Subject: Disc saw felling head for tracked feller bunchers

Hello,

We buy machinery for a group of logging contractors, who run their own tracked feller bunchers and pay for every repair. We need a disc saw felling head with side tilt and expect to take 150 a year. The price we can carry is about €80,000 each.

The head must cut stems up to 500 mm thick in one pass. It must keep hold of the trees already cut while it takes the next, up to a bunch of 2,000 kg whose centre of mass is 7 m above the butts. It has to tilt 15 degrees to either side with that bunch aboard. The saw should run at 1,150 rpm.

With the arms closed it may be at most 1.8 m wide and 3.4 m high, and it may weigh no more than 4,000 kg, including everything up to the boom pins.

Our booms take two 80 mm pins. With the head upright, the link pin lies 423 mm above the boom pin and 388 mm nearer the tree. The boom end needs 410 mm between faces, the link 172 mm. The carrier has one pump for the saw, 135 L/min at 300 bar, and another for three double-acting functions, 135 L/min at 250 bar, plus 24 V. The control valves stay on the carrier.

The heads work in sawdust, mud and snow, and they hit stones and stumps. Whatever wears must come off in the forest with hand tools. If a hose bursts, nothing that holds or tilts the trees may let go.

Please send us a proposal.

Regards,
Purchasing, contractors' group

# The design

**What the trees ask of the head**

The bunch weighs 2,000 × 9.81 = 19.6 kN. Leaning 15°, it pushes sideways with 19.6 × sin 15° = 5.1 kN, 7 m above the butts: 35.5 kNm about its foot. That moment sizes the arms, the horn and the wrist. The saw has 135 L/min, and stones and sawdust reach everything low down.

**Decisions**

1. **Disc size: pocket depth against width.** The teeth sweep a 711 mm radius and the column's face is 151 mm ahead of the saw's axis, so the pocket is 560 mm deep on the centreline. A 500 mm stem leaves 60 mm. Liner, wall and bolting flange bring the width to 1,620 mm.

2. **Direct drive.** A 107 cc bent-axis motor at 1,150 rpm takes 123 L/min. A 125 cc motor would need 144, more than the pump gives. A 53 cc motor with a 2:1 gearbox would match the torque but add gears and oil for the owner to look after. The motor gives 440 Nm at 280 bar, only 440 / 0.711 = 620 N at the teeth, so the disc must work as a flywheel. Web and rim have about 64 kg m², or ½ × 64 × 120² ≈ 0.46 MJ.

3. **A heavy rim on a thin web.** The disc is 48 mm thick at the rim and 22 mm in the web, which saves π(592² − 104²) × 26 mm³, roughly 220 kg. It is heat-treated 42CrMo4, milled all over. It runs in its own spindle, on tapered roller bearings of 110 and 100 mm bore, so stump blows don't reach the motor's bearings.

4. **Carrying the butts inside the kerf.** The teeth cut a 57 mm kerf. A 20 mm butt plate of wear steel lies wholly within it, sunk into the disc's web with 8 mm below. With the bunch 249 mm ahead of the pocket wall and 600 mm of plate width working, the stress is 19,600 × 249 / 40,000 = 122 MPa. The plate bends about 1.2 mm under the load. Four ribs tie its tail to the top plate.

5. **Two pairs of arms.** A single pair would drop the bunch each time it opened. The upper pair gathers and the lower pair holds. The lower arms have jointed fingers that fold up to 70° to slip out from among the stems, and springs straighten them. The column's front is skewed 4.5°, so stems gather on the right and leave room for the next cut.

6. **One cylinder and a timing link for each pair.** Two cylinders a pair would need their flows matched and would double the seals. One 90 mm bore cylinder pushes 151 kN at 250 bar, after 5% friction.
   - Needed: the holding arms sit about 1.24 m above the butts, so they take 35.5 / 1.24 = 29 kN. At about 0.5 m from the pivot that is 14 kNm.
   - Given: 151 × 0.192 = 29 kNm closed and 31 kNm half open, but only 151 × 0.097 = 15 kNm wide open.
   - If the left harvesting arm takes everything, its 40 mm thick link pulls about 160 kN with the arms closed. Beside the eye's bore that is 160,000 / (44 × 40) = 91 MPa.

7. **Tilt by cylinder.** A geared wrist would carry about 32 kNm on its teeth, over 100 kN at 0.3 m radius, and need a motor and brake, all for 30° of travel. A gearless slewing ring and a third 90 mm cylinder do the job.
   - Needed: the bunch's centre is 5.5 m above the wrist, so 19.6 × 5.5 × sin 15° = 28 kNm, plus 4 kNm if it sits 0.2 m off centre.
   - Given: 104 kN of pull on the shortest lever, 0.415 m, is 43 kNm.
   - The ring is held by 20 M20 studs on one side and 24 M20 bolts on the other, class 10.9.

8. **A horn for tall stems.** The fork on top of the horn is about 2.85 m above the butts, so a bunch leaning back 15° presses on it with 35.5 / 2.85 = 12.5 kN. The horn sets the height of 3,068 mm.

9. **Cylinders that share parts and hold their own load.** All three have the same bore, 50 mm rod, piston, gland and eyes, so the owner stocks one seal kit. A counterbalance valve is bolted to each barrel, and a steel pipe joins it to the cap. No hose holds a load.

10. **Hoses through the wrist.** Nine lines reach the adapter. Most pass through the ring's open centre, where 15° of tilt only flexes them. Two loop out behind the column.

11. **Wear parts that unbolt.** The lower housing comes off in three sections, held to the frame by 33 M16 bolts. Inside, a 10 mm liner of wear steel runs 8.8 mm outside the teeth, and daylight through holes in the wall shows when it is worn out. Each of the 18 teeth has one M20 bolt and four points, so it can be turned to a fresh pair. Welded on, claws and soles would have to go to a workshop, so two M20 bolts hold each claw to a lug on the housing. Ten M16 bolts hold the two soles by bars on their upper side, with the heads on the skids' flanks, 28 mm above the ground. The bushes are pressed in with 0.09 mm of interference and grip with up to about 47 kN, so a screw puller, not drawn yet, comes with each head: its M24 screw gives that at 0.2 × 47 × 24 = 226 Nm.

**Making it, at 150 a year**

- *Frame, housings, arms, adapter:* S355 plate, cut, bent or rolled, and welded. Castings would need patterns for many large shapes. Pivot bosses are line-bored and ring seats milled after welding, so welding distortion is cut away.
- *Rubbing surfaces:* wear steel of 450 HB, cut and formed in simple bends.
- *Pivot pins:* 42CrMo4, turned, induction-hardened and ground. Their bushes are bronze.
- *Teeth:* drop-forged, hardened and hollow-ground.
- *Disc:* plasma-cut and milled. Hub seat, spigot bore and rim are finished in one set-up, then the disc is balanced.
- *Glands and pistons:* turned from continuously cast iron bar.
- *Bought:* motor, valves, slewing ring, bearings, seals, speed pickup and fasteners.

**Assembly and service**

1. Weld and machine the frame, then bolt on the slewing ring.
2. Build the spindle on the bench and bolt it in. Pass the motor through the column's left window, which is also its way out for repair.
3. Hang the two arm cylinders, then the lower and the upper pair of arms, each with its link.
4. Bolt on the adapter and pin the tilt cylinder.
5. Raise the toothed disc onto its shaft.
6. Bolt up the housing with its liner, then fit the covers.

**Check against the brief**

| Target | Verdict |
|---|---|
| 500 mm stem | reach met with the pocket empty: 560 mm deep on the centreline; the speed the disc loses in such a cut has to be worked out |
| 2,000 kg bunch, held and tilted | static load met by the arm cylinder, 29 kNm for 14, and by the butt plate, 122 MPa for a yield of over 1,000; fatigue at the plate's root, slewing ring, arms and welds to be worked out and tested; a single thin stem isn't clamped until the holding fingers are reshaped |
| ±15° tilt | met: 43 kNm at the weaker end, 32 needed |
| 1,150 rpm | met: 123 L/min, or 130 with 5% leakage, of 135 |
| Width 1.8 m | met: 1,620 mm |
| Height 3.4 m | met: 3,068 mm |
| Mass 4,000 kg | met: 3,550 kg, to be confirmed by weighing |
| Pins and faces | met: 80 mm pins, 423 and 388 mm apart, 410 and 172 mm between faces |
| Pumps, three functions | met: saw 123 L/min at 280 bar, cylinders 97 L/min at 250 bar, one at a time; 24 V feeds only the speed pickup, and the control valves stay on the carrier |
| Field repair | missed in part: teeth, liner, housing, claws and soles unbolt and the puller, still to be drawn, is to change the bushes, but the butt plate, pocket wall and column front are welded, so they need a workshop. Before release, the butt plate and liners for pocket and column front must be bolted on, and the butt plate's joint worked out for the bunch |
| Sawdust, mud, snow, stones | labyrinth, seals and wipers are drawn; how they keep dirt out and how the disc takes blows isn't shown and must be tested |
| Burst hose | met by layout: the valves on the barrels hold up to 330 bar, and the tilted bunch makes 77 kN / 4,398 mm² = 175 bar; to be tested |
| €80,000 | not costed, so parts and welding hours must be priced before release; the gearless wrist, one cylinder per pair, shared cylinder parts and plate weldments serve it |

The model doesn't yet have the changes named in the table above and the list below: it still has a welded butt plate, a bare pocket wall and column front, holding fingers that leave the gap and whose ribs stop short of the tip, and no braking for the disc.

Trade-offs I accept, unless a change is named, which must come before release:

- Closed arms leave a gap of about 150 mm at the harvesting pair and 200 mm at the holding pair, so a single thinner stem is enclosed but not clamped. The holding fingers must be reshaped to close down to the column, as a longer stroke would soon run the right arm into the front plate; how far they then clear the pocket when open has to be worked out.
- The disc has no brake and coasts to a stop. The saw valve must brake it through the motor's outlet at switch-off; stopping time and heat have to be worked out.
- Closing torque halves when the arms are wide open.
- If the whole cylinder force lands on a holding finger's very tip, the end of its face strip, beyond the ribs, can yield. The ribs must run on to the tip.
- One arm can take a cylinder's whole force through the lever welds, whose stress has to be worked out before their fatigue test.

design.py (build123d, millimetres) builds the pieces and their assembly, and ends with product, the parts list, where each made piece names the folder of its shop programs. Its other words: bodies: what moves as one, the first standing still; joins: how the copies of a body hold; joints: a tree, each at 0 in the pose drawn; stops: copies that meet at the end of a range; loops: pins that close a linkage; springs: their two ends; cables: drawn only; order: each copy with the way it comes from, and how far; show: about six seconds of the product at work; stands: false if it is held, hung or bolted down; mounted: what a wall, door or bench holds; part_of: the larger machine; yearly: how many are made in a year; spec: the ratings, loads, sizes and flows of such a product; drives: what moves each axis; tools: tool points with their payload. Part 1 of 4:

FILE: design.py
"""Disc saw felling head with a 30 degree side-tilt wrist, for a tracked feller buncher.

The origin lies on the saw's axis, level with the skid soles; +x is to the rear and +y to the driver's right.
"""

import math

from build123d import *


def polar(radius, angle, centre=(0, 0)):
    return (centre[0] + radius * math.cos(math.radians(angle)), centre[1] + radius * math.sin(math.radians(angle)))


def ring_of(count, radius, first=0, centre=(0, 0)):
    return [polar(radius, first + 360 * k / count, centre) for k in range(count)]


def around(centre, radius):
    """A corner of an outline that wraps a circle; a negative radius is a hollow."""
    return (*centre, radius, "around")


# ---------------------------------------------------------------- sizes

height, half_width, half_opening = 3068, 810, 645
cover_t, rib_t, plate_t, wall_t, deck_t, thick_t, cheek_t = 6, 10, 12, 15, 15, 20, 25
clear_m8, clear_m12, clear_m16, clear_m20 = 9, 13.5, 17.5, 22
washer_t, lead_in, weld_gap, tooling_hole_d = 3, 1, 0.2, 6.6

# Saw disc and teeth
blade_r, tooth_count, tooth_phase = 711, 18, 6
disc_z, disc_t, web_t, disc_hub_r, web_r, rim_r = 149, 48, 22, 104, 592, 652
web_relief, relief_r = 2, (200, 616)  # on the underside, so that only rim and hub can touch the stump
web_depth = disc_t - web_relief - web_t
kerf, tooth_back, tooth_length, tooth_dish, lug_length = 57, 47, 40, 9, 75
tooth_r = math.sqrt(blade_r**2 - tooth_length**2) - kerf / 2
lug_r, gullet, tooth_hole_d, tooth_floor_r = tooth_r + 21, (644, 22, 10.5), 21, 14  # the gullet by its floor's radius, its width and its corners
tooth_shank, shank_play, shank_fillet, ledge_play = (28, 11), 0.2, 0.8, 0.5
hub_screws, spigot_d, hub_counterbore = ring_of(12, 80), 100, (33, 21)
balance_holes, balance_d = ring_of(4, 470, 30) + ring_of(2, 540, 30), 20  # opened out on the heavy side when the disc is balanced

# Spindle, by heights above the soles
shaft_flange_z, shaft_flange_d, shaft_flange_t, seal_land_d = disc_z + disc_t, 200, 30, 130
lower_bearing, lower_bearing_z, cage_room = (110, 170, 38), 266, (156, 10)  # ISO 355 32022 X, with its abutment and the room behind its cup
upper_bearing, upper_bearing_z = (100, 150, 32), 470  # ISO 355 32020 X
journal_d, cup_seat_d = [size[0] + 0.04 for size in (lower_bearing, upper_bearing)], [size[1] - 0.06 for size in (lower_bearing, upper_bearing)]
spigot_play, seat_play, upper_journal_z = 0.08, 0.5, upper_bearing_z - 4
spindle_nose_z, spindle_top_z, spindle_d, spindle_bore = 231, 610, 200, 135
labyrinth_z, labyrinth_d, labyrinth_gap = 217, 214, 1
spindle_flange_d, spindle_flange_t, spindle_screws, seat_t = 270, 25, ring_of(8, 120, 22.5), 30
shaft_seal_z, shaft_seal_t, locknut_d, locknut_t = 241, 12, 130, 18
coupling_z, coupling_d, coupling_length, spline_z = 530, 70, 126, (560, 594)
coupling_float = 0.85  # at each end, between the shaft's collar and the motor shaft's shoulder
shaft_thread_length, shaft_collar_d, spline_neck_d, spline_play = 23, 60, 31, 0.08
spline = (13, 3.175, 30)  # teeth, module and pressure angle of SAE D: 13 teeth, 8/16 pitch
spline_d, spline_root_d, coupling_bore, coupling_major_d = 44.4, 37, 38.1, 45.5  # ANSI B92.1, flat root, side fit
spline_hob = (3, 25, 0.42)  # module, pressure angle and shift: this stock hob cuts the same flanks within 0.03, but deeper gaps
hobbed_root_d = spline_hob[0] * (spline[0] - 2.5 + 2 * spline_hob[2])
motor_z, motor_pilot_d, motor_bolts, motor_flange_t = 670, 152.4, ring_of(4, 114.3, 45), 25  # SAE D four-bolt pad
motor_screw_depth, motor_counterbore, motor_pilot_length, motor_pilot_depth, motor_flange_bore = 30, (20, 20), 12, 14.3, 125
flange_spigot_length, flange_ring, flange_groove, pilot_ring = 13, (145, 3), (145.1, 4), (147, 3)
motor_screws, motor_bend, motor_knee, motor_top = ring_of(8, 89, 22.5), 25, 135, 160
pickup_length, pickup_thread, pickup_seat_r, pickup_z = 62, 32, 98, upper_bearing_z + upper_bearing[2] + locknut_t / 2 + 3  # the pickup's tip faces the locknut, clear of the bearing
valve_size, valve_screws = (150, 120, 60), [(x, y) for x in (-42, 42) for y in (-48, 48)]
plug_d, plug_pitch, plug_depth, plug_way, oil_level_z, breather_z = 14, 1.5, 20, 10, 636, 646  # filled to the upper plug, the oil covers both bearings and reaches both splines
drain_z = (shaft_seal_z + shaft_seal_t + lower_bearing_z) / 2
port_d, port_pitch, main_port_d, main_port_pitch = 18, 1.5, 27, 2  # ISO 6149 ports
port_cone, spot_face_d, spot_face, port_ring, stud_neck = (19.8, 2.4, 15), 29, 2.5, (15.3, 2.2), (15.7, 3)  # ISO 6149 M18x1.5: the seat by mouth, depth and angle

# Saw housing
guard_z, flange_z, top_plate_z, housing_top = 98, 260, 272, 287
wall_z, wall_r, guard_r, guard_edge, liner_t, liner_angle = guard_z + plate_t, 745, 655, 795, 10, 86
liner_tab = (40, 10)
wear_hole_angles, wear_hole_z, wear_hole_d = [-46 + 4 * k for k in range(4)], disc_z + disc_t / 2, 20  # daylight through them shows that the liner is worn out
snout_x, snout_top, snout_edge, snout_bolts = -918, 435, 785, [(672, 393), (722, 393)]
split_angle, split_r, split_bolts = 52, 865, [(800, 222), (830, 152)]
flange_bolt_r, flange_bolt_pitch, flange_bolt_step = 778, 146, 11.25
side_bolts = [(-flange_bolt_pitch * k, flange_bolt_r) for k in range(6, 0, -1)] + [polar(flange_bolt_r, 90 - flange_bolt_step * k) for k in range(4)]
rear_bolts = [polar(flange_bolt_r, flange_bolt_step * k) for k in range(-4, 5)]
flange_bolts = side_bolts + rear_bolts + [(x, -y) for x, y in side_bolts]
skid_y, skid_width, skid_heel, skid_angle, left_skid_toe, right_skid_toe = 785, 125, 290, 30, -580, -215
claw_y, claw_t, throat_end = 705, 25, -350
claw_bolts, claw_lug = [(-27, 228), (-27, 138)], (50, 108, 256)  # the lug by its depth and the heights of its foot and top
skid_bars, sole_bar, sole_bolt_z = ((-150, 220), (-500, -140, 220)), (40, 50), 42  # the bars' places on the right and the left sole, and their width and height
claw_edge = [(0, 290), (-32, 290), (-24, 262), (-60, 268), (-46, 208), (-86, 214), (-70, 158), (-106, 164), (-92, 118), (-55, guard_z), (0, guard_z)]
butt_z, butt_r, pocket_top, seat_d, top_seam_y = 181, 585, 703, spindle_flange_d + 6, 80
butt_land, butt_ramp = 12, 30  # the whole plate lies within the kerf, so it follows the teeth into a standing stem
butt_tail, butt_rib_y = 100, (-320, -160, 160, 240)  # behind the pocket wall, ribs tie the plate to the top plate
butt_holes = [(-215, y) for y in (-300, -100, 100, 300)]  # they hold the plate while the ramp is milled
beam_top, beam_line, gusset_x = 425, ((snout_x + thick_t, 742), (256, 468)), 256
rib_places = [(-290, -1), (-440, 1), (0, 1)]
hatch_edge = [(-60, -575, 30), (-60, -728, 30), (238, -700, 50), (238, -505, 30)]
hatch_t, hatch_bolts, hatch_window = 8, [(-30, -700), (70, -690), (208, -665), (208, -545)], [(20, -590, 20), (20, -655, 20), (170, -645, 20), (170, -560, 20)]
tie_eye_at, step_x, step_top, step_width = (-112, -690), 110, 496, 62

# Column; its front is skewed so that stems gather on the right
face_x, skew, column_half, column_front_y = -151, 4.5, 230, (-232, 255)
column_step_z, column_front_top, floor_z = 1100, 1260, 585
floor_hole_d = spindle_d + 8  # the seat alone locates the spindle
rear_x, rear_t, back_knee_z, back_foot_x = 365, 30, 1090, 624
cover_bolts = [(x, z) for x in (-116, 207) for z in (676, 920, 1164)]
cover_x, cover_z, column_window, right_cover_shift = (-142, 250), (640, 1186), (-93, 185, 668, 1140), 42
column_notch_z, column_notch = 820, (16, 12)
step_nipples = [(step_x + 36 * k, 462) for k in (1, 2, 3)]
right_cover_bolts = [(x + right_cover_shift * (x < 0), z) for x, z in cover_bolts]
back_hose_holes, back_hose_d = [(-150, 1184), (-95, 1160)], 36
floor_cable_hole, deck_cable_hole, cable_hole_d, grommet_wall, grommet_lip = (130, -150), (315, -185), 25, 3.5, 3
bay_cover_length, bay_cover_height, bay_cover_bolts, bay_window = 220, 115, [(-90, 0), (90, 0)], (130, 80)
right_bay_line, left_bay_cover_x, right_bay_covers = ((rear_x - 5.6, 200), (-92.2, 440)), 153, (155, 385)
buffer_y, buffer_z, buffer_d, buffer_length, buffer_floor, pad_d = -372, 2140, 150, 42, 20, 108

# Decks and arm pivots
bay = 380
deck_1_z, deck_3_z, short_deck_z = 1230, 1812, 1410
deck_2_z, top_deck_z = deck_1_z + deck_t + bay, deck_3_z + deck_t + bay
short_bay = deck_2_z - short_deck_z - deck_t
right_pivot, left_accumulator_pivot, left_harvest_pivot, anchor = (-18, 573), (135, -286), (5, -522), (10, -305)
deck_ear_r, deck_rear_y, hose_slot = 64, 250, (200, 350, -135, 135, 30)  # slot
root_pin_d, root_thread, root_pitch, root_nut_t, root_washer_d, root_washer_t, cross_pin_d = 60, 36, 3, 36, 92, 10, 12
end_washer_t, cross_slot, washer_dowels, dowel_d, dowel_length, spring_pin_grip = 15, (12.5, 9), [(x, 0) for x in (-38, 38)], 8, 28, 0.06
cross_pin_z, cross_pin_length, thread_past_nut = cross_slot[1] - end_washer_t - cross_pin_d / 2, 80, 6
deck_boss_d, deck_boss_spigot, deck_boss_t, deck_boss_proud, hub_d, hub_bore = 96, 84, 15, 1, 90, 65
root_bush_d, root_bush_length, thrust_t, end_play = 70, 70, 3, 0.5
nipple_d, nipple_pitch, nipple_thread, hub_nipple_z, bush_nipple_z = 8, 1, 7, 95, 22
pin_d, pin_play, press = 50, 0.25, 0.09
eye_width, clevis_gap, eye_bush_d, pin_boss_d, pin_boss_spigot = 60, 62, 60, 84, 70
flag_t, flag_reach = 8, 68

# Arms: each is drawn about its own pivot and turned to its closed angle
arm_height, arm_lip, arm_travel, elbow_travel = 160, 10, 80, 70
harvest_shut = -7.8  # the empty harvesting arms close on, until the right one meets the buffer
right_harvest_z, left_harvest_z, left_accumulator_z, right_accumulator_z = 2027, 1845, 1455, 1265
right_harvest_turn, left_harvest_turn, left_accumulator_turn, right_accumulator_turn = 79, -82, -30, 25
lever_r, lever_angle, lever_t, left_lever_r, left_harvest_lever, left_accumulator_lever = 210, 13, 25, 200, 210, 147
lever_web_r, lever_web_t, lever_web_width = 67, 60, 100
lever_foot_r, lever_foot_width, lever_foot_slot = 25, 90, 56
anchor_cheek_x, anchor_cheek_hole = 100, 40
anchor_lug_toe_y, anchor_lug_toe, anchor_lug_blend, anchor_lug_rear_y = -40, 15, 150, (-230, -160)
link_t, link_eye_r, link_width, arm_eye_r, arm_hub_r = 40, 52, 64, 56, 68
right_harvest_outer = [(-1137, 68), (-420, 577, 418), (68, 148)]
right_harvest_inner = [(-117, 9), (-368, 452, 380), (-1026, 64, 80), (-1129, 49)]
left_harvest_outer = [(54, -172), (-304, -703, 540), (-1000, -296, 80), (-1058, -240)]
left_harvest_inner = [(-1047, -223), (-650, -304, 900), (-378, -280)]  # the face that pushes the stems
right_taper, left_taper = ((-280, 417), 198, 2.9), ((-360, -450), 168, 3.4)  # where each arm starts to thin, its heading there, the angle
right_crease_gaps, left_crease_gaps = (0.3, 0.4), (0.3, 0.25)  # between a creased plate and the back and the face of its arm
tip_hole_run, tip_hole_d = 170, 25
right_elbow, left_elbow, elbow_nose_r, finger_hub_d, finger_hub_length = (-353, -74), (-409, -61), 70, 80, 125
right_finger_face = [(-254, 106), (-365, 42, 200), (-603, -204, 540), (-610, -503)]
left_finger_face = [(-743, 346), (-374, -333, 213), (-132, -210)]
right_finger_belly, left_finger_belly = [(-588, -478), (-535, -320, 250)], [(-705, 317), (-520, 130, 500)]
right_window_at, left_window_at, tail_gap, rib_hub_r = 76, 508, 2, 62
heel_t, heel_length, heel_inset, heel_root, heel_blend, heel_notch = 40, 65, 10, 105, 100, (42, 64)
fold_stop_side, fold_stop_reach, fold_edge_length = 40, 95, 120  # the last two run along the rib's edge from its hub
right_fold_stop, left_fold_stop = 43, -39  # the headings of the stops' faces from the elbows
rib_gap, elbow_boss_d, elbow_boss_t, elbow_head, elbow_flats, elbow_recess = 70, 95, 25, (68, 24), (60, 14), 8
elbow_shoulder = arm_height + elbow_recess  # the nut draws it against the boss, so the finger stays free
spring_wire, spring_d, spring_coils, spring_pin_d, spring_crank, spring_reach, spring_lead = 7, 56, 29, 14, 78, 330, 32
right_spring_aim, left_spring_aim, spring_free_length = 25, -4, 254

# Cylinders, measured from the base pin: all three share their ends, pistons and seals
bore, barrel_d, rod_d, collar_d, collar_length, cap_d = 90, 110, 50, 126, 104, 118
eye_r, eye_foot, cap_t, cap_spigot, piston_t = 62, 80, 32, 3, 38
harvest_stroke, arm_stroke, tilt_stroke, arm_cylinder_shut, tilt_cylinder_shut = 282, 256, 239, 686.5, 581.5
gland_stop, gland_land, gland_thread, gland_thread_d, gland_nose = 15, 18, 23, 95, (85, 76, 46)
rod_play, fine_pitch, fine_relief, pin_relief = 0.06, 2, (1.6, 4), (2.5, 6)  # reliefs by depth and width
barrel_port_d, grease_d, nipple_depth, weld_bevel = 12, 5, 14, 8
cap_port_z, cap_port_depth, cap_way_d, cap_seat_r = cap_t / 2, 19, 12, cap_d / 2 - spot_face
spear_d, spear_taper, spear_length, cushion_d, cushion_depth = 24.8, 1, 10, 25, 14  # the cushion at the cap end
gland_shoulder, gland_flange, gland_hole, piston_holes = gland_stop + gland_land + gland_thread, (112, 4), (86, 8), (30, 8)  # spanner holes by place and size
gland_ring_z, gland_ring, gland_groove = gland_stop + 7, (84, 3), (85.1, 4)
piston_d, gland_bore, piston_seal, guide_t, guide_width = 89.6, 50.4, (74.5, 6.3), 1.5, 9.7  # ISO 7425 seal groove, and grooves for 9.7 x 1.5 guide tape
piston_guide_z, rod_guide_z = (3, piston_t - 3 - guide_width), (6, 66)
piston_thread, rod_ring, piston_counterbore, barrel_land_top = 30, (26, 2.5), (31, 5), 30
rod_seal_z, rod_seal, wiper_z, wiper, wiper_mouth, seal_play = 28, (60, 8), 95, (58, 5), 55.5, 0.3  # ISO 6195 open wiper groove
port_past_stroke, port_boss_d, port_boss_t, port_flat_r, collar_window_d, tilt_port_angle = 7, 32, 22, 52, 48, 60
elbow_rise, elbow_reach, stud_length = 20, 32, 12
holding_valve_x, holding_valve_width, holding_valve_t, holding_valve_pitch = (-20, 60), 84, 36, 28  # about its banjo bolt

# Wrist and boom adapter
wrist_z, wrist_travel, rear_plate_r, rear_plate_top, wrist_hole_r = 1732, 15, 362, 2299, 150
ring_x, ring_gap, ring_seat, ring_play = rear_x + rear_t, 90, 3, 0.2  # each ring is piloted in a seat that is milled after welding
ring_t, ring_r, ring_split_r, ring_bore_r, ring_step, ring_race = ring_gap + 2 * ring_seat, 345, 272, 198, 12, 16
ring_stud_length, ring_stud_depth, ring_thread_depth = 100, 40, 45
outer_seat, inner_seat = (ring_split_r - 4, ring_r + ring_play / 2), (ring_bore_r - ring_play / 2, ring_split_r + 4)
outer_bolts, inner_bolts = [(y, z) for y, z in ring_of(24, 315, 7.5) if abs(z) > 50], ring_of(24, 230, 7.5)
face_plate_x, face_plate_t, cheek_y = ring_x + ring_gap, 30, 255
rear_plate_holes, face_plate_holes = [ring_of(4, r, 45, (0, wrist_z)) for r in (210, 305)]  # they hold the plates while the seats are milled
cheek_x = face_plate_x + face_plate_t
tilt_x, tilt_y, tilt_base_z, tilt_top_z = face_plate_x - clevis_gap / 2, -458, 1528, 2234
boom_pin_at, link_pin_at, boom_pin_d, boom_boss, link_boss, link_ear_y = (1068, 1641), (680, 2064), 80, (140, 50), (108, 20), 106
adapter_floor_z, adapter_roof_z, cheek_hole = 1425, 1982, (762, 1635, 92)
post_size, bracket_post_at, bracket_post_angle, ear_post_at = (140, 70), (-353, 1432), 43, (-332, 2212)
ear_rib_length, ear_rib_foot = 180, 25
keeper_t, keeper_reach, keeper_angle = 15, 122, 223
check_valve_at, check_valve_size, check_valve_screws = (727, -175), (120, 156, 78), [(-42, 58), (42, -58)]
check_valve_outlets, check_valve_inlets, outlet_hole_d = [(-9, -55), (-25, 10)], (-15, 40), 40
main_unions, small_unions = [(760, -22), (760, 42)], [(690, 118), (612, -82), (612, 85), (700, -52), (812, -72)]
clamp_at, clamp_slope, clamp_size, clamp_base_t, clamp_cap_t, socket_d = (315, -272, 1294), 21, (170, 60), 28, 50, 26
clamp_bolts, shelf_t, socket_room = [(x, y) for x in (16, 154) for y in (-21, 21)], 6, (10, 162)
socket_mouth, clamp_notch_size, shelf_half = (20, 9), (30, 8.5, 34), clamp_size[1] / 2 + 4

# Bolts by thread size: across flats, head height, nut height, washer diameter and thickness; and the heights of ISO 7040 lock nuts
metric = {8: (13, 5.3, 6.8, 16, 1.6), 12: (18, 7.5, 10.8, 24, 2.5), 16: (24, 10, 14.8, 30, 3), 20: (30, 12.5, 18, 37, 3), 36: (55, 22.5, root_nut_t, 66, 5)}
lock_nut_t = {8: 9.5, 12: 14.9, 16: 19.1, 20: 22.8}

# Horn, in a frame of its own on the column's skewed front
horn_y, horn_foot_z, horn_knee, horn_lean_z, horn_half, horn_lean = 52, 2324, (86, 2477), 2305, 163, 7.4
horn_top_z, horn_front_top_x, horn_back_x = height - cheek_t, 42, (473, 274)
skirt_from, skirt_to = (354, 104), (-333, 622)
fork_edge = [(-15, 110, 60), (-270, 450, 80), (-490, 590, 15), (-480, 645, 25), (-325, 650, 120), (215, 245, 120), (305, 105, 40)]
fork_hole, fork_hole_d, fork_slot, skirt_slot_runs = (-270, 512), 25, (70, 32), (300, 640)


# ---------------------------------------------------------------- sketching and sheet-metal helpers


def outline(corners):
    """A face through corners: (x, y) is sharp, (x, y, r) is rounded, and around() wraps a circle, in anticlockwise lists."""
    points = [Vector(*c[:2]) for c in corners]
    wraps = [c[2] if len(c) == 4 else 0 for c in corners]
    count, ways = len(corners), []
    for k in range(count):
        step = points[(k + 1) % count] - points[k]
        angle = math.atan2(step.Y, step.X) + math.asin((wraps[k] - wraps[(k + 1) % count]) / step.length)
        ways.append(Vector(math.cos(angle), math.sin(angle)))
    ends = []
    for k, corner in enumerate(corners):
        come, go = ways[k - 1], ways[k]
        if wraps[k]:
            ends.append([points[k] + Vector(way.Y, -way.X) * wraps[k] for way in (come, go)])
        else:
            back = corner[2] * math.tan(math.radians(come.get_angle(go)) / 2) if len(corner) == 3 else 0
            ends.append([points[k] - come * back, points[k] + go * back])
    edges = []
    for k, (start, end) in enumerate(ends):
        if (end - start).length > 1e-6:
            edges.append(Edge.make_tangent_arc(start, ways[k - 1], end))
        edges.append(Edge.make_line(end, ends[(k + 1) % count][0]))
    face = Face(Wire(edges))
    return face if face.normal_at().Z > 0 else -face


def frame_of(x0, x1, y0, y1, radius=0):
    return outline([(x0, y0, radius), (x1, y0, radius), (x1, y1, radius), (x0, y1, radius)])


def slot(x, y, length, width):
    return frame_of(x - length / 2, x + length / 2, y - width / 2, y + width / 2, min(length, width) / 2 - 0.5)


def disc(centre, d):
    return Face(Wire.make_circle(d / 2, Plane((*centre, 0))))


def sector(inner, outer, start, end):
    """Part of a flat ring."""
    arcs = [Edge.make_three_point_arc(*[polar(r, a) for a in (start, (start + end) / 2, end)]) for r in (outer, inner)]
    face = Face(Wire([*arcs, *[Edge.make_line(polar(inner, a), polar(outer, a)) for a in (start, end)]]))
    return face if face.normal_at().Z > 0 else -face


def both_sides(half):
    """An outline from its half at positive y."""
    return [*half, *[(c[0], -c[1], *c[2:]) for c in reversed(half)]]


def half_section(corners):
    """The (radius, z) profile of a turned piece."""
    return Plane.XZ * outline(corners)


def sleeve(inner_d, outer_d, length, edge=lead_in):
    """The profile of a plain ring with its four edges broken."""
    a, b = inner_d / 2, outer_d / 2
    return half_section([(a + edge, 0), (b - edge, 0), (b, edge), (b, length - edge), (b - edge, length), (a + edge, length), (a, length - edge), (a, edge)])


def drill(places, d):
    with Locations(*places):
        Hole(d / 2)


def cut_out(*faces):
    for face in faces:
        extrude(face, height, both=True, mode=Mode.SUBTRACT)


def bore_at(start, way, d, depth):
    """A blind hole that ends in the drill's point."""
    profile = half_section([(0, 0), (d / 2, 0), (d / 2, depth), (0, depth + 0.3 * d)])
    add(Plane(start, z_dir=way) * Solid.revolve(profile, 360, Axis.Z), mode=Mode.SUBTRACT)


def o_ring_port(place, depth):
    """An ISO 6149 port under a place: spot face, the cone in which the O-ring seals, and thread."""
    (mouth, deep, angle), r = port_cone, port_d / 2
    throat = mouth / 2 - deep * math.tan(math.radians(angle))
    profile = half_section([(0, 2 * spot_face), (spot_face_d / 2, 2 * spot_face), (spot_face_d / 2, 0), (mouth / 2, 0), (throat, -deep), (r, r - throat - deep), (r, -depth), (0, -depth - 0.6 * r)])
    add(place * Solid.revolve(profile, 360, Axis.Z), mode=Mode.SUBTRACT)


def plug_port(place, wall):
    """A plug's thread, and the drilled way on through a wall."""
    bore_at(place.position, -Plane(place).z_dir, plug_d, plug_depth)
    bore_at(place.position, -Plane(place).z_dir, plug_way, wall + 2)


def upright(start, end):
    """The place of a plate that stands on the line from start to end, with its thickness to the right of it."""
    way = (Vector(*end[:2]) - Vector(*start[:2])).normalized()
    return Plane((*start[:2], 0), way, (way.Y, -way.X, 0)).location


def lengthwise(y):
    """The place of a plate that is drawn in x and z; its thickness runs from y toward the left."""
    return upright((0, y), (1, y))


def crosswise(x):
    """The place of a plate that is drawn in y and z; its thickness runs from x toward the rear."""
    return upright((x, 0), (x, 1))


def turned_over(z):
    """The place of a level piece on the other side of the head, hanging from z."""
    return Pos(0, 0, z) * Rot(X=180)


class Bent:
    """The section of a bent or rolled plate: a path of (x, y, radius) along one face, with the metal on its right.

    The blank is drawn with x along the developed path and y along the bend lines.
    """

    def __init__(self, path, t, place=Location()):
        self.path, self.t = path, t
        points = [Vector(*p[:2]) for p in path]
        self.ways = [(b - a).normalized() for a, b in zip(points, points[1:])]
        self.flats, self.bends = [], []
        start, run = points[0], 0
        for corner, point, come, go in zip(path[1:], points[1:], self.ways, self.ways[1:]):
            turn = math.degrees(math.atan2(come.cross(go).Z, come.dot(go)))
            back = corner[2] * math.tan(math.radians(abs(turn)) / 2)
            inner = corner[2] - t * (turn < 0)
            k = 0.38 if inner <= t else 0.43 if inner <= 3 * t else 0.5
            flat, allowance = (point - come * back - start).dot(come), math.radians(abs(turn)) * (inner + k * t)
            self.flats.append((run, run + flat, start, come))
            self.bends.append((run + flat, run + flat + allowance, -turn, inner, k))
            start, run = point + go * back, run + flat + allowance
        self.length = run + (points[-1] - start).dot(self.ways[-1])
        self.flats.append((run, self.length, start, self.ways[-1]))
        self.frame, self.place = place, place * upright(path[0], path[1])

    def at(self, run, back=0):
        """The point so far along the path, and so far behind its face."""
        for k, (first, last, start, way) in enumerate(self.flats):
            right = Vector(way.Y, -way.X)
            if run <= last or k == len(self.bends):
                point = start + way * (run - first) + right * back
                break
            begin, end, angle, inner, _ = self.bends[k]
            if run <= end:
                radius = inner + self.t if angle > 0 else -inner
                centre = start + way * (last - first) + right * radius
                point = centre + (right * (back - radius)).rotate(Axis.Z, -angle * (run - begin) / (end - begin))
                break
        return (point.X, point.Y)

    def run_to(self, x, y):
        """How far along the path the flat nearest to a point passes it."""
        runs = [min(max(first + (Vector(x, y) - start).dot(way), first), last) for first, last, start, way in self.flats]
        return min(runs, key=lambda run: math.dist(self.at(run), (x, y)))

    def edge(self, back=0, first=0, last=None):
        """The corners of a line that follows the path, so far behind its face."""
        last = self.length if last is None else last
        corners = [self.at(first, back)]
        for corner, come, go, bend in zip(self.path[1:], self.ways, self.ways[1:], self.bends):
            if first <= bend[0] + 1e-6 and bend[1] <= last + 1e-6:
                shift = Vector(come.Y + go.Y, -come.X - go.X) * (back / (1 + come.dot(go)))
                corners.append((corner[0] + shift.X, corner[1] + shift.Y, corner[2] - math.copysign(1, bend[2]) * back))
        return [*corners, self.at(last, back)]

    def folded(self, x, y, z):
        """The place, in the bent piece, of a point on one of the blank's flats."""
        first, _, start, way = min(self.flats, key=lambda flat: max(flat[0] - x, x - flat[1]))
        return upright(*self.path[:2]).inverse() * upright(tuple(start), tuple(start + way)) * Pos(x - first, y, z)

    def fold(self, blank):
        """The blank, bent along its lines."""
        blank = blank.faces()[0]
        box = blank.bounding_box()

        def strip(face, first, last):
            common = face & frame_of(first, last, box.min.Y - 1, box.max.Y + 1) if last - first > 1e-4 else None
            return common.faces() if common else []

        def rung(face, x):
            ys = [v.Y for v in face.vertices() if abs(v.X - x) < 1e-4]
            return min(ys), max(ys)

        parts, place = [], Location()
        for k, (first, last, *_) in enumerate(self.flats):
            parts += [place * Solid.extrude(face, (0, 0, self.t)) for face in strip(blank, first - 50 * (k == 0), last + 50 * (k == len(self.bends)))]
            if k == len(self.bends):
                break
            begin, end, angle, inner, _ = self.bends[k]
            centre = Pos(begin, 0, self.t + inner if angle > 0 else -inner)

            def swung(x):
                return place * centre * Rot(Y=-angle * (x - begin) / (end - begin)) * centre.inverse()

            def section(x, y0, y1):
                return swung(x) * Face(Wire.make_polygon([(begin, y0, 0), (begin, y1, 0), (begin, y1, self.t), (begin, y0, self.t)]))

            kinks = sorted({round(v.X, 5) for v in blank.vertices() if begin + 0.01 < v.X < end - 0.01})
            for a, b in zip([begin, *kinks], [*kinks, end]):
                for face in strip(blank, a, b):
                    near, far = rung(face, a), rung(face, b)
                    if math.dist(near, far) < 1e-4:
                        line = Axis((place * centre).position, (place * Pos(0, -math.copysign(1, angle), 0)).position - place.position)
                        parts.append(Solid.revolve(section(a, *near), abs(angle) * (b - a) / (end - begin), line))
                    else:
                        stations = [(a + (b - a) * n / 8, *[p + (q - p) * n / 8 for p, q in zip(near, far)]) for n in range(9)]
                        parts.append(Solid.make_loft([section(*station).outer_wire() for station in stations]))
            place = swung(end) * Pos(begin - end, 0)
        self.blank = blank
        return parts[0].fuse(*parts[1:], tol=1e-4).clean()


def rolled_arc(radius, start, end, t):
    """A plate rolled clockwise about the saw's axis, by its outer radius."""
    corner = polar(radius / math.cos(math.radians(start - end) / 2), (start + end) / 2)
    return Bent([polar(radius, start), (*corner, radius), polar(radius, end)], t)


def on_face(y, back=0):
    """A point of the column's skewed front, or so far behind it."""
    return (face_x + back / math.cos(math.radians(skew)) + y * math.tan(math.radians(skew)), y)


def seen_in(place, x, y, z=0):
    """A point of the head in the coordinates of a placed piece."""
    point = (place.inverse() * Pos(x, y, z)).position
    return (point.X, point.Y)


def put_at(place, x, y, z=0):
    point = (place * Pos(x, y, z)).position
    return (point.X, point.Y, point.Z)


def heading(start, end):
    return math.degrees(math.atan2(end[1] - start[1], end[0] - start[0]))


# ---------------------------------------------------------------- sections and places that follow from the sizes

nose_x = snout_x + thick_t
pocket = Bent([(nose_x, -half_opening), (-780, -half_opening, 60), (*on_face(-395), 80), (*on_face(285), 100), (-200, 432, 100), (-780, half_opening, 60), (nose_x, half_opening)], plate_t)
front = Bent([(-68, -535), (*on_face(-240, plate_t), 48), on_face(575, plate_t)], plate_t)
back = Bent([(back_foot_x + plate_t, housing_top + 3.5), (ring_x, back_knee_z, 40), (ring_x, deck_1_z)][::-1], plate_t, lengthwise(0))
side_wall = Bent([(snout_x, wall_r), (wall_r * math.tan(math.radians(90 - split_angle) / 2), wall_r, wall_r), polar(wall_r, split_angle)], wall_t)
rear_wall = rolled_arc(wall_r, split_angle, -split_angle, wall_t)
liner = rolled_arc(wall_r - wall_t - weld_gap, liner_angle, -liner_angle, liner_t)
wear_holes = [rear_wall.place.inverse() * Rot(Z=angle) * Pos(wall_r, 0, wear_hole_z) * Rot(Y=90) for angle in wear_hole_angles]
liner_bar_r = wall_r - wall_t - liner_t - 1
step = Bent([(step_x, beam_top), (step_x, step_top, 18), (gusset_x, step_top)], cover_t, lengthwise(-column_half))
column_front_place = upright(on_face(0), on_face(1))
right_bay_place = upright(*right_bay_line)
clamp_place = Pos(*clamp_at) * Rot(Z=-90) * Rot(Y=clamp_slope)


def beam_section(side):
    """The side beams rise from the top plate and fold inward; side is 1 on the right and -1 on the left."""
    start, end = [Vector(x, side * y) for x, y in beam_line]
    along = (end - start).normalized()
    inward = Vector(along.Y, -along.X) * side
    return Bent([(0, housing_top), (0, beam_top, 40), (400, beam_top)], plate_t, upright((start.X, start.Y), tuple(start + inward)))


skid_rise = guard_z - plate_t * math.cos(math.radians(skid_angle))
skid_ramp = skid_rise / math.tan(math.radians(skid_angle))


def skid_section(toe):
    return Bent([(skid_heel + skid_ramp, skid_rise), (skid_heel, 0, 60), (toe, 0, 60), (toe - skid_ramp, skid_rise)], plate_t)


left_beam, right_beam = beam_section(-1), beam_section(1)
left_sole, right_sole = skid_section(left_skid_toe), skid_section(right_skid_toe)
clamp_foot = Bent([(clamp_at[1] + 17, clamp_at[2] + 6), (clamp_at[1] + 17, deck_1_z + deck_t, 15), (clamp_at[1] - 58, deck_1_z + deck_t)], shelf_t, crosswise(clamp_at[0]))
clamp_foot_bolt = (clamp_at[0], clamp_at[1] - 36)

horn_place = Pos(*on_face(horn_y, plate_t)) * Rot(Z=-skew)
horn_front = Bent([(0, horn_foot_z + 6.1), (*horn_knee, 40), (horn_front_top_x, horn_top_z - 1)], plate_t, horn_place * lengthwise(0))
horn_top_half = horn_half - (horn_top_z - horn_lean_z) * math.tan(math.radians(horn_lean))
horn_side_path = [(-horn_half, top_deck_z + deck_t), (-horn_half, horn_lean_z, 45), (-horn_top_half, horn_top_z)]
horn_left = Bent(horn_side_path, wall_t, horn_place * crosswise(0))
horn_right = Bent(horn_side_path, wall_t, horn_place * Rot(Z=180) * crosswise(0))
horn_back_line = ((horn_back_x[0], top_deck_z + deck_t), (horn_back_x[1], horn_top_z))
horn_back_place = horn_place * lengthwise(0) * upright(*horn_back_line)

right_outer, right_inner = Bent(right_harvest_outer, rib_t), Bent(right_harvest_inner, rib_t)
left_outer, left_inner = Bent(left_harvest_outer, rib_t), Bent(left_harvest_inner, rib_t)
right_face, left_face = Bent(right_finger_face, plate_t), Bent(left_finger_face, plate_t)


def taper_section(taper, z, sign):
    """The arm plate that is creased toward the tip; sign is 1 for a bottom plate and -1 for a top plate."""
    start, way, angle = taper
    path = [(-800, z), (0, z, 75), polar(950, sign * angle, (0, z))]
    return Bent(path[::-sign], deck_t, upright(start, polar(1, way, start)))


right_creased, left_creased = taper_section(right_taper, 0, 1), taper_section(left_taper, arm_height, -1)

right_harvest = Pos(*right_pivot, right_harvest_z) * Rot(Z=right_harvest_turn)
left_harvest = Pos(*left_harvest_pivot, left_harvest_z) * Rot(Z=left_harvest_turn)
right_accumulator = Pos(*right_pivot, right_accumulator_z) * Rot(Z=right_accumulator_turn)
left_accumulator = Pos(*left_accumulator_pivot, left_accumulator_z) * Rot(Z=left_accumulator_turn)
lever_pin = polar(lever_r, lever_angle, right_pivot)
harvest_link_pin = polar(left_lever_r, left_harvest_lever + left_harvest_turn, left_harvest_pivot)
accumulator_link_pin = polar(left_lever_r, left_accumulator_lever + left_accumulator_turn, left_accumulator_pivot)
pin_boss_length = (arm_height - clevis_gap) / 2 - deck_t
anchor_boss_length = right_accumulator_z + (arm_height - clevis_gap) / 2 - deck_1_z - deck_t
anchor_lug_z = right_harvest_z
anchor_flag_angle = 170
anchor_bolt = polar(flag_reach, anchor_flag_angle, anchor)
tilt_flag_angle = -15
stroke_start = eye_foot + cap_t + cap_spigot
cap_port = Pos(0, cap_seat_r, cap_port_z) * Rot(X=-90)
piston_guide, rod_guide = (bore - 2 * guide_t, guide_width), (rod_d + 2 * guide_t, guide_width)
piston_grooves = [(piston_guide_z[0], piston_guide), ((piston_t - piston_seal[1]) / 2, piston_seal), (piston_guide_z[1], piston_guide)]
gland_grooves = [(rod_guide_z[0], rod_guide), (rod_seal_z, (rod_seal[0], rod_seal[1] + seal_play)), (rod_guide_z[1], rod_guide)]
holding_valve_ports = [Pos(holding_valve_x[1], k * holding_valve_pitch, holding_valve_t / 2) * Rot(Y=90) for k in (-1, 0, 1)]


def spring_ends(elbow, aim, side):
    """The spring's pin on the finger, and its pin on the inner arm."""
    return polar(spring_crank, aim + side * spring_lead, elbow), polar(spring_reach, aim, elbow)


right_spring, left_spring = spring_ends(right_elbow, right_spring_aim, 1), spring_ends(left_elbow, left_spring_aim, -1)
spring_hook = (spring_pin_d + spring_wire) / 2 + 0.4  # from a pin's axis to the middle of the wire that is hooked round it
spring_length = math.dist(*right_spring) + 2 * spring_hook

motor_head = Pos(0, 0, motor_knee) * Rot(X=-motor_bend) * Pos(0, 0, motor_top)
pickup_place = Pos(0, -pickup_seat_r, pickup_z) * Rot(X=90)
drain_place = Pos(0, -spindle_flange_d / 2, drain_z) * Rot(X=90)
motor_flange_ports = [Rot(Z=angle) * Pos(spindle_flange_d / 2, 0, z - spindle_top_z) * Rot(Y=90) for angle, z in ((-90, oil_level_z), (0, breather_z))]
valve_ports = [Pos(valve_size[0] / 2, y, valve_size[2] / 2) * Rot(Y=90) for y in (-28, 28)]
drain_port = Pos(75, 0, 85) * Rot(Y=90)
check_valve_ports = [Pos(*check_valve_outlets[0], -check_valve_size[2]) * Rot(X=180), Pos(*check_valve_outlets[1])]
check_valve_ports += [Pos(check_valve_size[0] / 2, y, -check_valve_size[2] / 2) * Rot(Y=90) for y in check_valve_inlets]
harvest_link_z, accumulator_link_z = left_harvest_z + arm_height / 2, left_accumulator_z + arm_height / 2
beam_inner_y, anchor_web_y, bay_z = column_half + weld_gap / 2, anchor[1] - 72, (deck_2_z + deck_t + deck_3_z) / 2
tilt_top, tilt_base, wrist = (tilt_y, tilt_top_z), (tilt_y, tilt_base_z), (0, wrist_z)
long_hub_length, short_hub_length = [room - 2 * (deck_boss_proud + thrust_t) - end_play for room in (bay, short_bay)]
lever_stack, anchor_stack, tilt_stack = 2 * lever_t + clevis_gap, 2 * deck_t + anchor_boss_length + clevis_gap + pin_boss_length, face_plate_x + thick_t - rear_x
harvest_foot_height, accumulator_foot_height = right_harvest_z - harvest_link_z - lever_stack / 2, accumulator_link_z - lever_stack / 2 - right_accumulator_z - arm_height
pin_proud, elbow_pin_end = flag_t + 6, arm_height + elbow_boss_t + root_nut_t + thread_past_nut
right_tail, left_tail = right_face.at(0), left_face.at(left_face.length)
right_heel_way = heading(right_elbow, right_tail) + math.degrees(math.asin(rib_hub_r / math.dist(right_elbow, right_tail)))  # the short heel is a tangent to the rib's hub
left_heel_way = heading(left_elbow, left_tail)  # the long one points at the elbow
right_web_line = (right_face.at(-25, -8), (15, 112))


# ---------------------------------------------------------------- saw


def disc_edge():
    """The corners of the disc's rim: for each tooth a ledge under its inner flank, a gullet, a seat and a lug."""
    floor, width, corner = gullet
    ledge = [(tooth_r - ledge_play - (tooth_back + (kerf - tooth_back) * run / tooth_length) / 2, -run) for run in (tooth_length, width)]
    lug = [*ledge, (floor, -width, corner), (floor, 0, corner), (lug_r, 0), (lug_r - 1, lug_length / 2), (lug_r - 4, lug_length), (rim_r - 4, lug_length, 12)]
    return [(*polar(math.hypot(*c[:2]), heading((0, 0), c) + 360 * k / tooth_count), *c[2:]) for k in range(tooth_count) for c in lug]


def make_saw_disc():
    """The web is sunk from above, so that the butt plate lies in it. It cuts clockwise, seen from above."""
    (shank_d, shank_length), (inner, outer), floor = tooth_shank, relief_r, disc_t - web_depth
    with BuildPart() as piece:
        extrude(outline(disc_edge()), disc_t)
        revolve(half_section([(disc_hub_r, disc_t), (disc_hub_r + web_depth, floor), (web_r, floor), (web_r + web_depth, disc_t)]), Axis.Z, mode=Mode.SUBTRACT)
        revolve(half_section([(inner, 0), (inner + web_relief, web_relief), (outer - web_relief, web_relief), (outer, 0)]), Axis.Z, mode=Mode.SUBTRACT)
        drill([(0, 0)], spigot_d)
        drill(balance_holes, balance_d)
        drill(hub_screws, clear_m20)
        with Locations(*hub_screws):
            Cylinder(hub_counterbore[0] / 2, 2 * hub_counterbore[1], mode=Mode.SUBTRACT)
        for angle in [360 * k / tooth_count for k in range(tooth_count)]:
            seat, way = (*polar(tooth_r, angle), disc_t / 2), (*polar(1, angle + 90), 0)
            bore_at(seat, way, tooth_hole_d, lug_length + 1)
            bore_at(seat, way, shank_d, shank_length + 1)
            add(Solid.make_cone(shank_d / 2 + lead_in, shank_d / 2, lead_in, Plane(seat, z_dir=way)), mode=Mode.SUBTRACT)
    return piece.part


def tooth_hollow(radius):
    """The (radius, z) line of a tooth's ground face, from its axis out to a radius."""
    floor = tooth_length - tooth_dish
    return [(0, floor), (tooth_floor_r, floor), (radius, floor + tooth_dish * (radius - tooth_floor_r) / (kerf / math.sqrt(2) - tooth_floor_r))]


def tooth_blank(front_stock=0, back_stock=0):
    """The tooth's sides, which taper to the back for clearance."""
    sections = [(z, (tooth_back + (kerf - tooth_back) * z / tooth_length) / 2) for z in (-back_stock, tooth_length + front_stock)]
    return Solid.make_loft([(Pos(0, 0, z) * frame_of(-half, half, -half, half)).outer_wire() for z, half in sections], ruled=True)


def make_tooth():
    """Square and hollow-ground, so that it has four points and can be turned when one pair is blunt.

    Its shank takes the shear, and the disc's ledge keeps it from turning.
    """
    hollow, r, length = tooth_hollow(kerf), (tooth_shank[0] - shank_play) / 2, tooth_shank[1]
    with BuildPart() as piece:
        add(tooth_blank())
        revolve(half_section([(0, -length), (r - lead_in, -length), (r, lead_in - length), (r, 0, shank_fillet), (r + 2, 0), (r + 2, 1), (0, 1)]), Axis.Z)
        revolve(half_section([*hollow, (0, hollow[-1][1])]), Axis.Z, mode=Mode.SUBTRACT)
        drill([(0, 0)], 20)
    return piece.part


def spline_corners(root_d, tip_d, grow=0):
    """The involute teeth of the spline between two diameters, each flank grown by so much."""
    spline_teeth, spline_module, spline_angle = spline
    angle = math.radians(spline_angle)
    base_r = spline_module * spline_teeth / 2 * math.cos(angle)

    def half_tooth(r):
        roll = math.acos(min(base_r / r, 1))
        return math.degrees(math.pi / 2 / spline_teeth + math.tan(angle) - angle - math.tan(roll) + roll + grow / base_r)

    flank = [(r, half_tooth(r)) for r in [(root_d + (tip_d - root_d) * k / 5) / 2 for k in range(6)]]
    tooth = [(r, -a) for r, a in flank] + flank[::-1]
    return [polar(r, a + 360 * k / spline_teeth) for k in range(spline_teeth) for r, a in tooth]


def coupling_spline():
    """What the broach takes out."""
    return spline_corners(coupling_bore - 0.6, coupling_major_d, spline_play)


def make_saw_shaft():
    flange_top, thread_top = shaft_flange_z + shaft_flange_t, upper_bearing_z + upper_bearing[2] + shaft_thread_length
    spigot, low, high = (spigot_d - spigot_play) / 2, journal_d[0] / 2, journal_d[1] / 2
    with BuildPart() as piece:
        revolve(half_section([
            (0, shaft_flange_z - 12), (spigot - 1, shaft_flange_z - 12), (spigot, shaft_flange_z - 11), (spigot, shaft_flange_z),
            (shaft_flange_d / 2 - 1, shaft_flange_z), (shaft_flange_d / 2, shaft_flange_z + 1), (shaft_flange_d / 2, flange_top), (seal_land_d / 2, flange_top),
            (seal_land_d / 2, lower_bearing_z - 2), (seal_land_d / 2 - 1, lower_bearing_z), (low, lower_bearing_z), (low, lower_bearing_z + 40), (low - 3, lower_bearing_z + 48),
            (low - 3, upper_journal_z - 4), (high, upper_journal_z), (high, thread_top - 2), (high - 2, thread_top), (shaft_collar_d / 2, thread_top), (shaft_collar_d / 2, coupling_z),
            (spline_neck_d / 2, coupling_z), (spline_neck_d / 2, spline_z[0]), (0, spline_z[0])]), Axis.Z)
        extrude(Plane.XY.offset(spline_z[0]) * outline(spline_corners(hobbed_root_d, spline_d)), spline_z[1] - spline_z[0])
        with Locations(*[(x, y, shaft_flange_z + shaft_flange_t / 2) for x, y in hub_screws]):
            Cylinder(10, shaft_flange_t, mode=Mode.SUBTRACT)
    return piece.part


def make_coupling():
    """One SAE D spline runs right through it, for the motor and for the saw shaft."""
    with BuildPart() as piece:
        revolve(sleeve(coupling_bore, coupling_d, coupling_length), Axis.Z)
        extrude(outline(coupling_spline()), coupling_length, mode=Mode.SUBTRACT)
    return piece.part


def make_spindle_housing():
    """Its skirt hangs over the shaft's flange as a labyrinth, which keeps sawdust from the seal."""
    low, high, body, flange_foot = cup_seat_d[0] / 2, cup_seat_d[1] / 2, (spindle_d - seat_play) / 2, top_plate_z - spindle_flange_t
    shoulder, skirt, (room_d, room) = lower_bearing_z + lower_bearing[2], shaft_flange_d / 2 + labyrinth_gap, cage_room
    with BuildPart() as piece:
        revolve(half_section([
            (low + 1, spindle_nose_z), (skirt, spindle_nose_z), (skirt, labyrinth_z), (labyrinth_d / 2, labyrinth_z), (labyrinth_d / 2, flange_foot), (spindle_flange_d / 2, flange_foot), (spindle_flange_d / 2, top_plate_z),
            (body, top_plate_z), (body, spindle_top_z - 2), (body - 2, spindle_top_z),
            (high + 1, spindle_top_z), (high, spindle_top_z - 1), (high, upper_bearing_z), (spindle_bore / 2, upper_bearing_z),
            (spindle_bore / 2, shoulder + room), (room_d / 2, shoulder + room), (room_d / 2, shoulder), (low, shoulder), (low, spindle_nose_z + 2)]), Axis.Z)
        with Locations(*[(x, y, top_plate_z - spindle_flange_t / 2) for x, y in spindle_screws]):
            Cylinder(clear_m16 / 2, spindle_flange_t, mode=Mode.SUBTRACT)
        for x, y in motor_screws:
            bore_at((x, y, spindle_top_z), (0, 0, -1), 12, motor_screw_depth)
        plug_port(drain_place, spindle_flange_d / 2 - low)
        o_ring_port(pickup_place, body - high)
    return piece.part


def make_motor_flange():
    """Closes the oil bath, with an O-ring on its spigot and another under the motor's pilot; it holds the level plug and the breather."""
    t, end, spigot, pilot, inner = motor_z - spindle_top_z, -flange_spigot_length, (cup_seat_d[1] - spigot_play) / 2, motor_pilot_d / 2, motor_flange_bore / 2
    with BuildPart() as piece:
        revolve(half_section([(inner, end), (spigot - 1, end), (spigot, end + 1), *groove_corners(spigot, end / 2, flange_groove), (spigot, 0),
                              (spindle_flange_d / 2 - 1, 0), (spindle_flange_d / 2, 1), (spindle_flange_d / 2, t - 1), (spindle_flange_d / 2 - 1, t),
                              (pilot + 0.5, t), (pilot, t - 0.5), (pilot, t - motor_pilot_depth), (inner, t - motor_pilot_depth)]), Axis.Z)
        drill(motor_bolts, 20)
        with Locations(*[(x, y, t) for x, y in motor_screws]):
            CounterBoreHole(clear_m12 / 2, motor_counterbore[0] / 2, motor_counterbore[1])
        for place in motor_flange_ports:
            plug_port(place, spindle_flange_d / 2 - inner)
    return piece.part


def make_saw_motor():
    """Bent-axis piston motor, 107 cc."""
    with BuildPart() as piece:
        extrude(frame_of(-100, 100, -100, 100, 20), motor_flange_t)
        revolve(half_section([(0, -motor_pilot_length), (motor_pilot_d / 2 - 0.03, -motor_pilot_length), (motor_pilot_d / 2 - 0.03, 0), (75, 0), (75, motor_knee + 30), (0, motor_knee + 30)]), Axis.Z)
        with Locations(motor_head):
            Cylinder(70, motor_top + 20, align=(Align.CENTER, Align.CENTER, Align.MAX))
            Box(170, 150, 55, align=(Align.CENTER, Align.CENTER, Align.MAX))
        with Locations(*motor_bolts):
            Cylinder(clear_m20 / 2, 2 * motor_flange_t, mode=Mode.SUBTRACT)
        extrude(Plane.XY.offset(-motor_pilot_length) * disc((0, 0), 50.06), 105.3, mode=Mode.SUBTRACT)
        for x, y in valve_screws:
            bore_at(put_at(motor_head, x, y), Plane(motor_head).z_dir * -1, 12, 26)
        bore_at(drain_port.position, (-1, 0, 0), port_d, 16)
    return piece.part


def make_motor_shaft():
    shoulder = Plane.XY.offset(-motor_pilot_length - 0.3)
    with BuildPart() as piece:
        extrude(shoulder * outline(spline_corners(spline_root_d, spline_d)), -60)
        extrude(shoulder * disc((0, 0), 50), 105.3)
    return piece.part


def make_saw_valve():
    """Relief and coasting check valve, flanged to the motor's two 1 inch SAE code 62 ports."""
    with BuildPart() as piece:
        extrude(frame_of(-valve_size[0] / 2, valve_size[0] / 2, -valve_size[1] / 2, valve_size[1] / 2, 4), valve_size[2])
        drill(valve_screws, clear_m12)
        for port in valve_ports:
            bore_at(port.position, (-1, 0, 0), main_port_d, 16)
        with Locations((0, -valve_size[1] / 2 - 15, valve_size[2] / 2)):
            Cylinder(16, 30, rotation=(90, 0, 0))
    return piece.part

def bearing_ring(size, outer):
    """Cone or cup of a tapered roller bearing, the cone's wide end at z = 0."""
    inner_d, outer_d, width = size
    wide, narrow = outer_d / 2 - 4, (inner_d + outer_d) / 4 + 2.5
    corners = [(wide + 0.03, 0), (outer_d / 2, 0), (outer_d / 2, width), (narrow + 0.03, width)] if outer else [(inner_d / 2, 0), (wide, 0), (narrow, width), (inner_d / 2, width)]
    with BuildPart() as piece:
        revolve(half_section(corners), Axis.Z)
    return piece.part


def make_lower_cone():
    return bearing_ring(lower_bearing, False)


def make_lower_cup():
    return bearing_ring(lower_bearing, True)


def make_upper_cone():
    return bearing_ring(upper_bearing, False)


def make_upper_cup():
    return bearing_ring(upper_bearing, True)


def make_shaft_seal():
    lip, case = seal_land_d / 2 - 0.3, lower_bearing[1] / 2
    with BuildPart() as piece:
        revolve(half_section([(lip, 0), (case, 0), (case, shaft_seal_t), (case - 4, shaft_seal_t), (case - 4, 4), (lip + 4, 4), (lip + 3, shaft_seal_t), (lip, shaft_seal_t - 2), (lip + 1, 3)]), Axis.Z)
    return piece.part


def make_locknut():
    with BuildPart() as piece:
        revolve(sleeve(upper_bearing[0], locknut_d, locknut_t), Axis.Z)
        with PolarLocations(locknut_d / 2, 4):
            Box(8, 10, 3 * locknut_t, mode=Mode.SUBTRACT)
    return piece.part


# ---------------------------------------------------------------- lower housing


def make_side_wall():
    with BuildPart() as piece:
        add(side_wall.fold(frame_of(0, side_wall.length, wall_z, top_plate_z)))
    return piece.part


def make_rear_wall():
    with BuildPart() as piece:
        add(rear_wall.fold(frame_of(0, rear_wall.length, wall_z, top_plate_z)))
        with Locations(*wear_holes):
            Hole(wear_hole_d / 2, 2 * wall_t)
    return piece.part


def make_liner():
    """Lies in a groove between the wall and two bars, and is clamped there by the flange bolts; a tab in the guard keeps it from creeping round."""
    first, last, foot = (liner.length - liner_tab[0]) / 2, (liner.length + liner_tab[0]) / 2, wall_z - liner_tab[1]
    with BuildPart() as piece:
        add(liner.fold(outline([(0, wall_z), (first, wall_z), (first + 3, foot), (last - 3, foot), (last, wall_z), (liner.length, wall_z), (liner.length, top_plate_z), (0, top_plate_z)])))
    return piece.part


def make_upper_liner_bar():
    with BuildPart() as piece:
        extrude(sector(liner_bar_r - 24, liner_bar_r, -liner_angle, liner_angle), plate_t)
    return piece.part


def make_lower_liner_bar():
    with BuildPart() as piece:
        extrude(sector(liner_bar_r - 24, liner_bar_r, 2 - split_angle, split_angle - 2), plate_t)
    return piece.part


def make_side_flange():
    with BuildPart() as piece:
        extrude(sector(wall_r, half_width, split_angle, 90), plate_t)
        extrude(outline([(0, wall_r), (0, half_width), (snout_x + 25, half_width), (snout_x, snout_edge), (snout_x, wall_r)]), plate_t)
        drill(side_bolts, clear_m16)
    return piece.part


def make_rear_flange():
    with BuildPart() as piece:
        extrude(sector(wall_r, half_width, -split_angle, split_angle), plate_t)
        drill(rear_bolts, clear_m16)
    return piece.part


def make_side_guard():
    with BuildPart() as piece:
        extrude(outline([(snout_x, guard_r), (0, guard_r), (0, 0), polar(split_r + 5, split_angle), (skid_heel + skid_ramp + 12, guard_edge, 10), (snout_x + 150, guard_edge), (snout_x, snout_edge)]), plate_t)
        drill([(0, 0)], 2 * guard_r)
    return piece.part


def make_rear_guard():
    with BuildPart() as piece:
        extrude(sector(guard_r, guard_edge, -split_angle, split_angle), plate_t)
        cut_out(frame_of(liner_bar_r - 1, wall_r - wall_t, -liner_tab[0] / 2 - 1, liner_tab[0] / 2 + 1))
    return piece.part


def make_split_plate():
    with BuildPart() as piece:
        extrude(outline([(wall_r, wall_z), (split_r, wall_z), (split_r, 190, 30), (half_width + 14, flange_z), (wall_r, flange_z)]), plate_t)
        drill(split_bolts, clear_m20)
    return piece.part


def make_throat_plate():
    with BuildPart() as piece:
        extrude(frame_of(snout_x, throat_end, wall_z, top_plate_z), wall_t)
        drill([(snout_x + 50, 200)], 20)
    return piece.part


def make_snout():
    with BuildPart() as piece:
        extrude(outline([(guard_r, guard_z), (snout_edge, guard_z), (snout_edge, 320, 100), (snout_edge - 32, snout_top, 20), (half_opening - 5, snout_top, 20), (half_opening - 5, top_plate_z), (guard_r, top_plate_z - 15)]), plate_t)
        drill(snout_bolts, clear_m16)
    return piece.part


def make_claw():
    with BuildPart() as piece:
        extrude(outline(claw_edge), claw_t)
        drill(claw_bolts, clear_m20)
    return piece.part


def make_claw_lug():
    """Welded to the snout; the claw is bolted to its side and bears on the snout with its heel."""
    depth, foot, top = claw_lug
    with BuildPart() as piece:
        extrude(outline([(0, top), (-depth, top, 12), (-depth, foot, 12), (0, foot)]), claw_t)
        drill(claw_bolts, 20)
    return piece.part


def make_sole_bar():
    """Welded across the sole and tapped at both ends, so that the bolts' heads lie on the skid's flanks and not on the ground."""
    (width, rise), length = sole_bar, skid_width - 2 * wall_t - weld_gap
    with BuildPart() as piece:
        extrude(frame_of(-width / 2, width / 2, 0, rise), length)
        bore_at((0, sole_bolt_z - plate_t, 0), (0, 0, 1), 16, 28)
        bore_at((0, sole_bolt_z - plate_t, length), (0, 0, -1), 16, 28)
    return piece.part


def sole(section):
    with BuildPart() as piece:
        add(section.fold(frame_of(0, section.length, 0, skid_width)))
    return piece.part


def skid_side(section, bars):
    with BuildPart() as piece:
        extrude(outline(section.edge(plate_t)), wall_t)
        drill([(x, sole_bolt_z) for x in bars], clear_m16)
    return piece.part


def make_left_sole():
    return sole(left_sole)


def make_right_sole():
    return sole(right_sole)


def make_left_skid_side():
    return skid_side(left_sole, skid_bars[1])


def make_right_skid_side():
    return skid_side(right_sole, skid_bars[0])


# ---------------------------------------------------------------- frame: saw deck and pocket


def top_plate(side):
    """Two halves, butt-welded under the column: the whole is wider than the cutting table"""
    corner = [(snout_x, half_opening + plate_t), (snout_x, snout_edge), (snout_x + 25, half_width), (0, half_width)]
    with BuildPart() as piece:
        extrude(outline([*pocket.edge(plate_t), *corner, *[(x, -y) for x, y in reversed(corner)]]), wall_t)
        extrude(disc((0, 0), 2 * half_width) & frame_of(0, half_width + 1, -half_width - 1, half_width + 1), wall_t)
        cut_out(disc((0, 0), seat_d + weld_gap), frame_of(-200, -100, -top_seam_y, top_seam_y), outline(hatch_window))
        drill(flange_bolts, clear_m16)
        drill(hatch_bolts, 12)
        split(bisect_by=Plane((0, top_seam_y, 0), z_dir=(0, side, 0)))
    return piece.part


def make_left_top_plate():
    return top_plate(-1)


def make_right_top_plate():
    return top_plate(1)


def make_spindle_seat():
    with BuildPart() as piece:
        revolve(sleeve(spindle_d, seat_d, seat_t), Axis.Z)
        drill(spindle_screws, 16)
    return piece.part


def make_pocket_wall():
    s, bends, foot = pocket.run_to, pocket.bends, butt_z + thick_t
    left, right = s(*on_face(column_front_y[0])), s(*on_face(column_front_y[1]))
    lower = [(0, top_plate_z), (s(-365, -471), top_plate_z, 10), (s(-345, -463), foot), (s(-335, 482), foot), (s(-335, 482), 234), (s(-503, 543), 234), (s(-512, 546), top_plate_z - 10), (s(-700, 615), top_plate_z), (pocket.length, top_plate_z)]
    upper = [(pocket.length, snout_top), (bends[4][1], 480), (bends[4][0], 486), (bends[3][1] + 5, 630), (bends[2][1] + 5, 630), (bends[2][0] - 1, 655), (right, pocket_top), (left, pocket_top),
             (left, 538, 55), (bends[1][0] - 100, 538), (s(-640, -586), 530, 200), (bends[0][1], 470), (bends[0][0], 464), (0, snout_top)]
    with BuildPart() as piece:
        add(pocket.fold(outline(lower + upper)))
    return piece.part


def make_butt_plate():
    ramp = (thick_t - butt_land) / math.tan(math.radians(butt_ramp))
    with BuildPart() as piece:
        extrude(outline(pocket.edge(plate_t + butt_tail)), thick_t)
        revolve(half_section([(seat_d / 2, 0), (butt_r, 0), (butt_r, butt_land), (butt_r - ramp, thick_t), (seat_d / 2, thick_t)]), Axis.Z, mode=Mode.INTERSECT)
        drill(butt_holes, tooling_hole_d)
    return piece.part


def make_butt_rib():
    with BuildPart() as piece:
        extrude(frame_of(0, butt_tail - 10, butt_z + thick_t, top_plate_z), plate_t)
    return piece.part


def make_nose_plate():
    with BuildPart() as piece:
        extrude(outline([(half_opening, housing_top), (750, housing_top), (750, snout_top - 5, 12), (half_opening, snout_top - 5)]), thick_t)
        drill(snout_bolts, 16)
    return piece.part


def side_beam(section, side, inner_edge):
    """inner_edge: where the beam's top meets pocket wall and column, from the nose to the gusset."""

    def flat(x, y, *radius):
        across, along = seen_in(section.frame * Rot(X=-90), x, y)
        return (section.run_to(across, beam_top), -along, *radius)

    length = math.dist(*beam_line)
    (foot, top, *_), far = section.bends[0], -side * length
    corners = [(0, -side * 3), (foot - 20, -side * 3), (foot, -side * 10), (top, -side * 10), *[flat(*corner) for corner in inner_edge], (top, far), (0, far)]
    with BuildPart() as piece:
        add(section.fold(outline(corners)))
    return piece.part


def make_left_beam():
    along_pocket = pocket.edge(plate_t + weld_gap / 2, 1, pocket.run_to(*on_face(-column_half - 3)))
    return side_beam(left_beam, -1, [*along_pocket, (along_pocket[-1][0] + 5, -beam_inner_y), (gusset_x - weld_gap, -beam_inner_y)])


def make_right_beam():
    along_pocket = pocket.edge(plate_t + weld_gap / 2, pocket.run_to(*on_face(column_half + 3)), pocket.length - 1)[::-1]
    return side_beam(right_beam, 1, [*along_pocket, (along_pocket[-1][0] + 5, beam_inner_y), (gusset_x - weld_gap, beam_inner_y)])
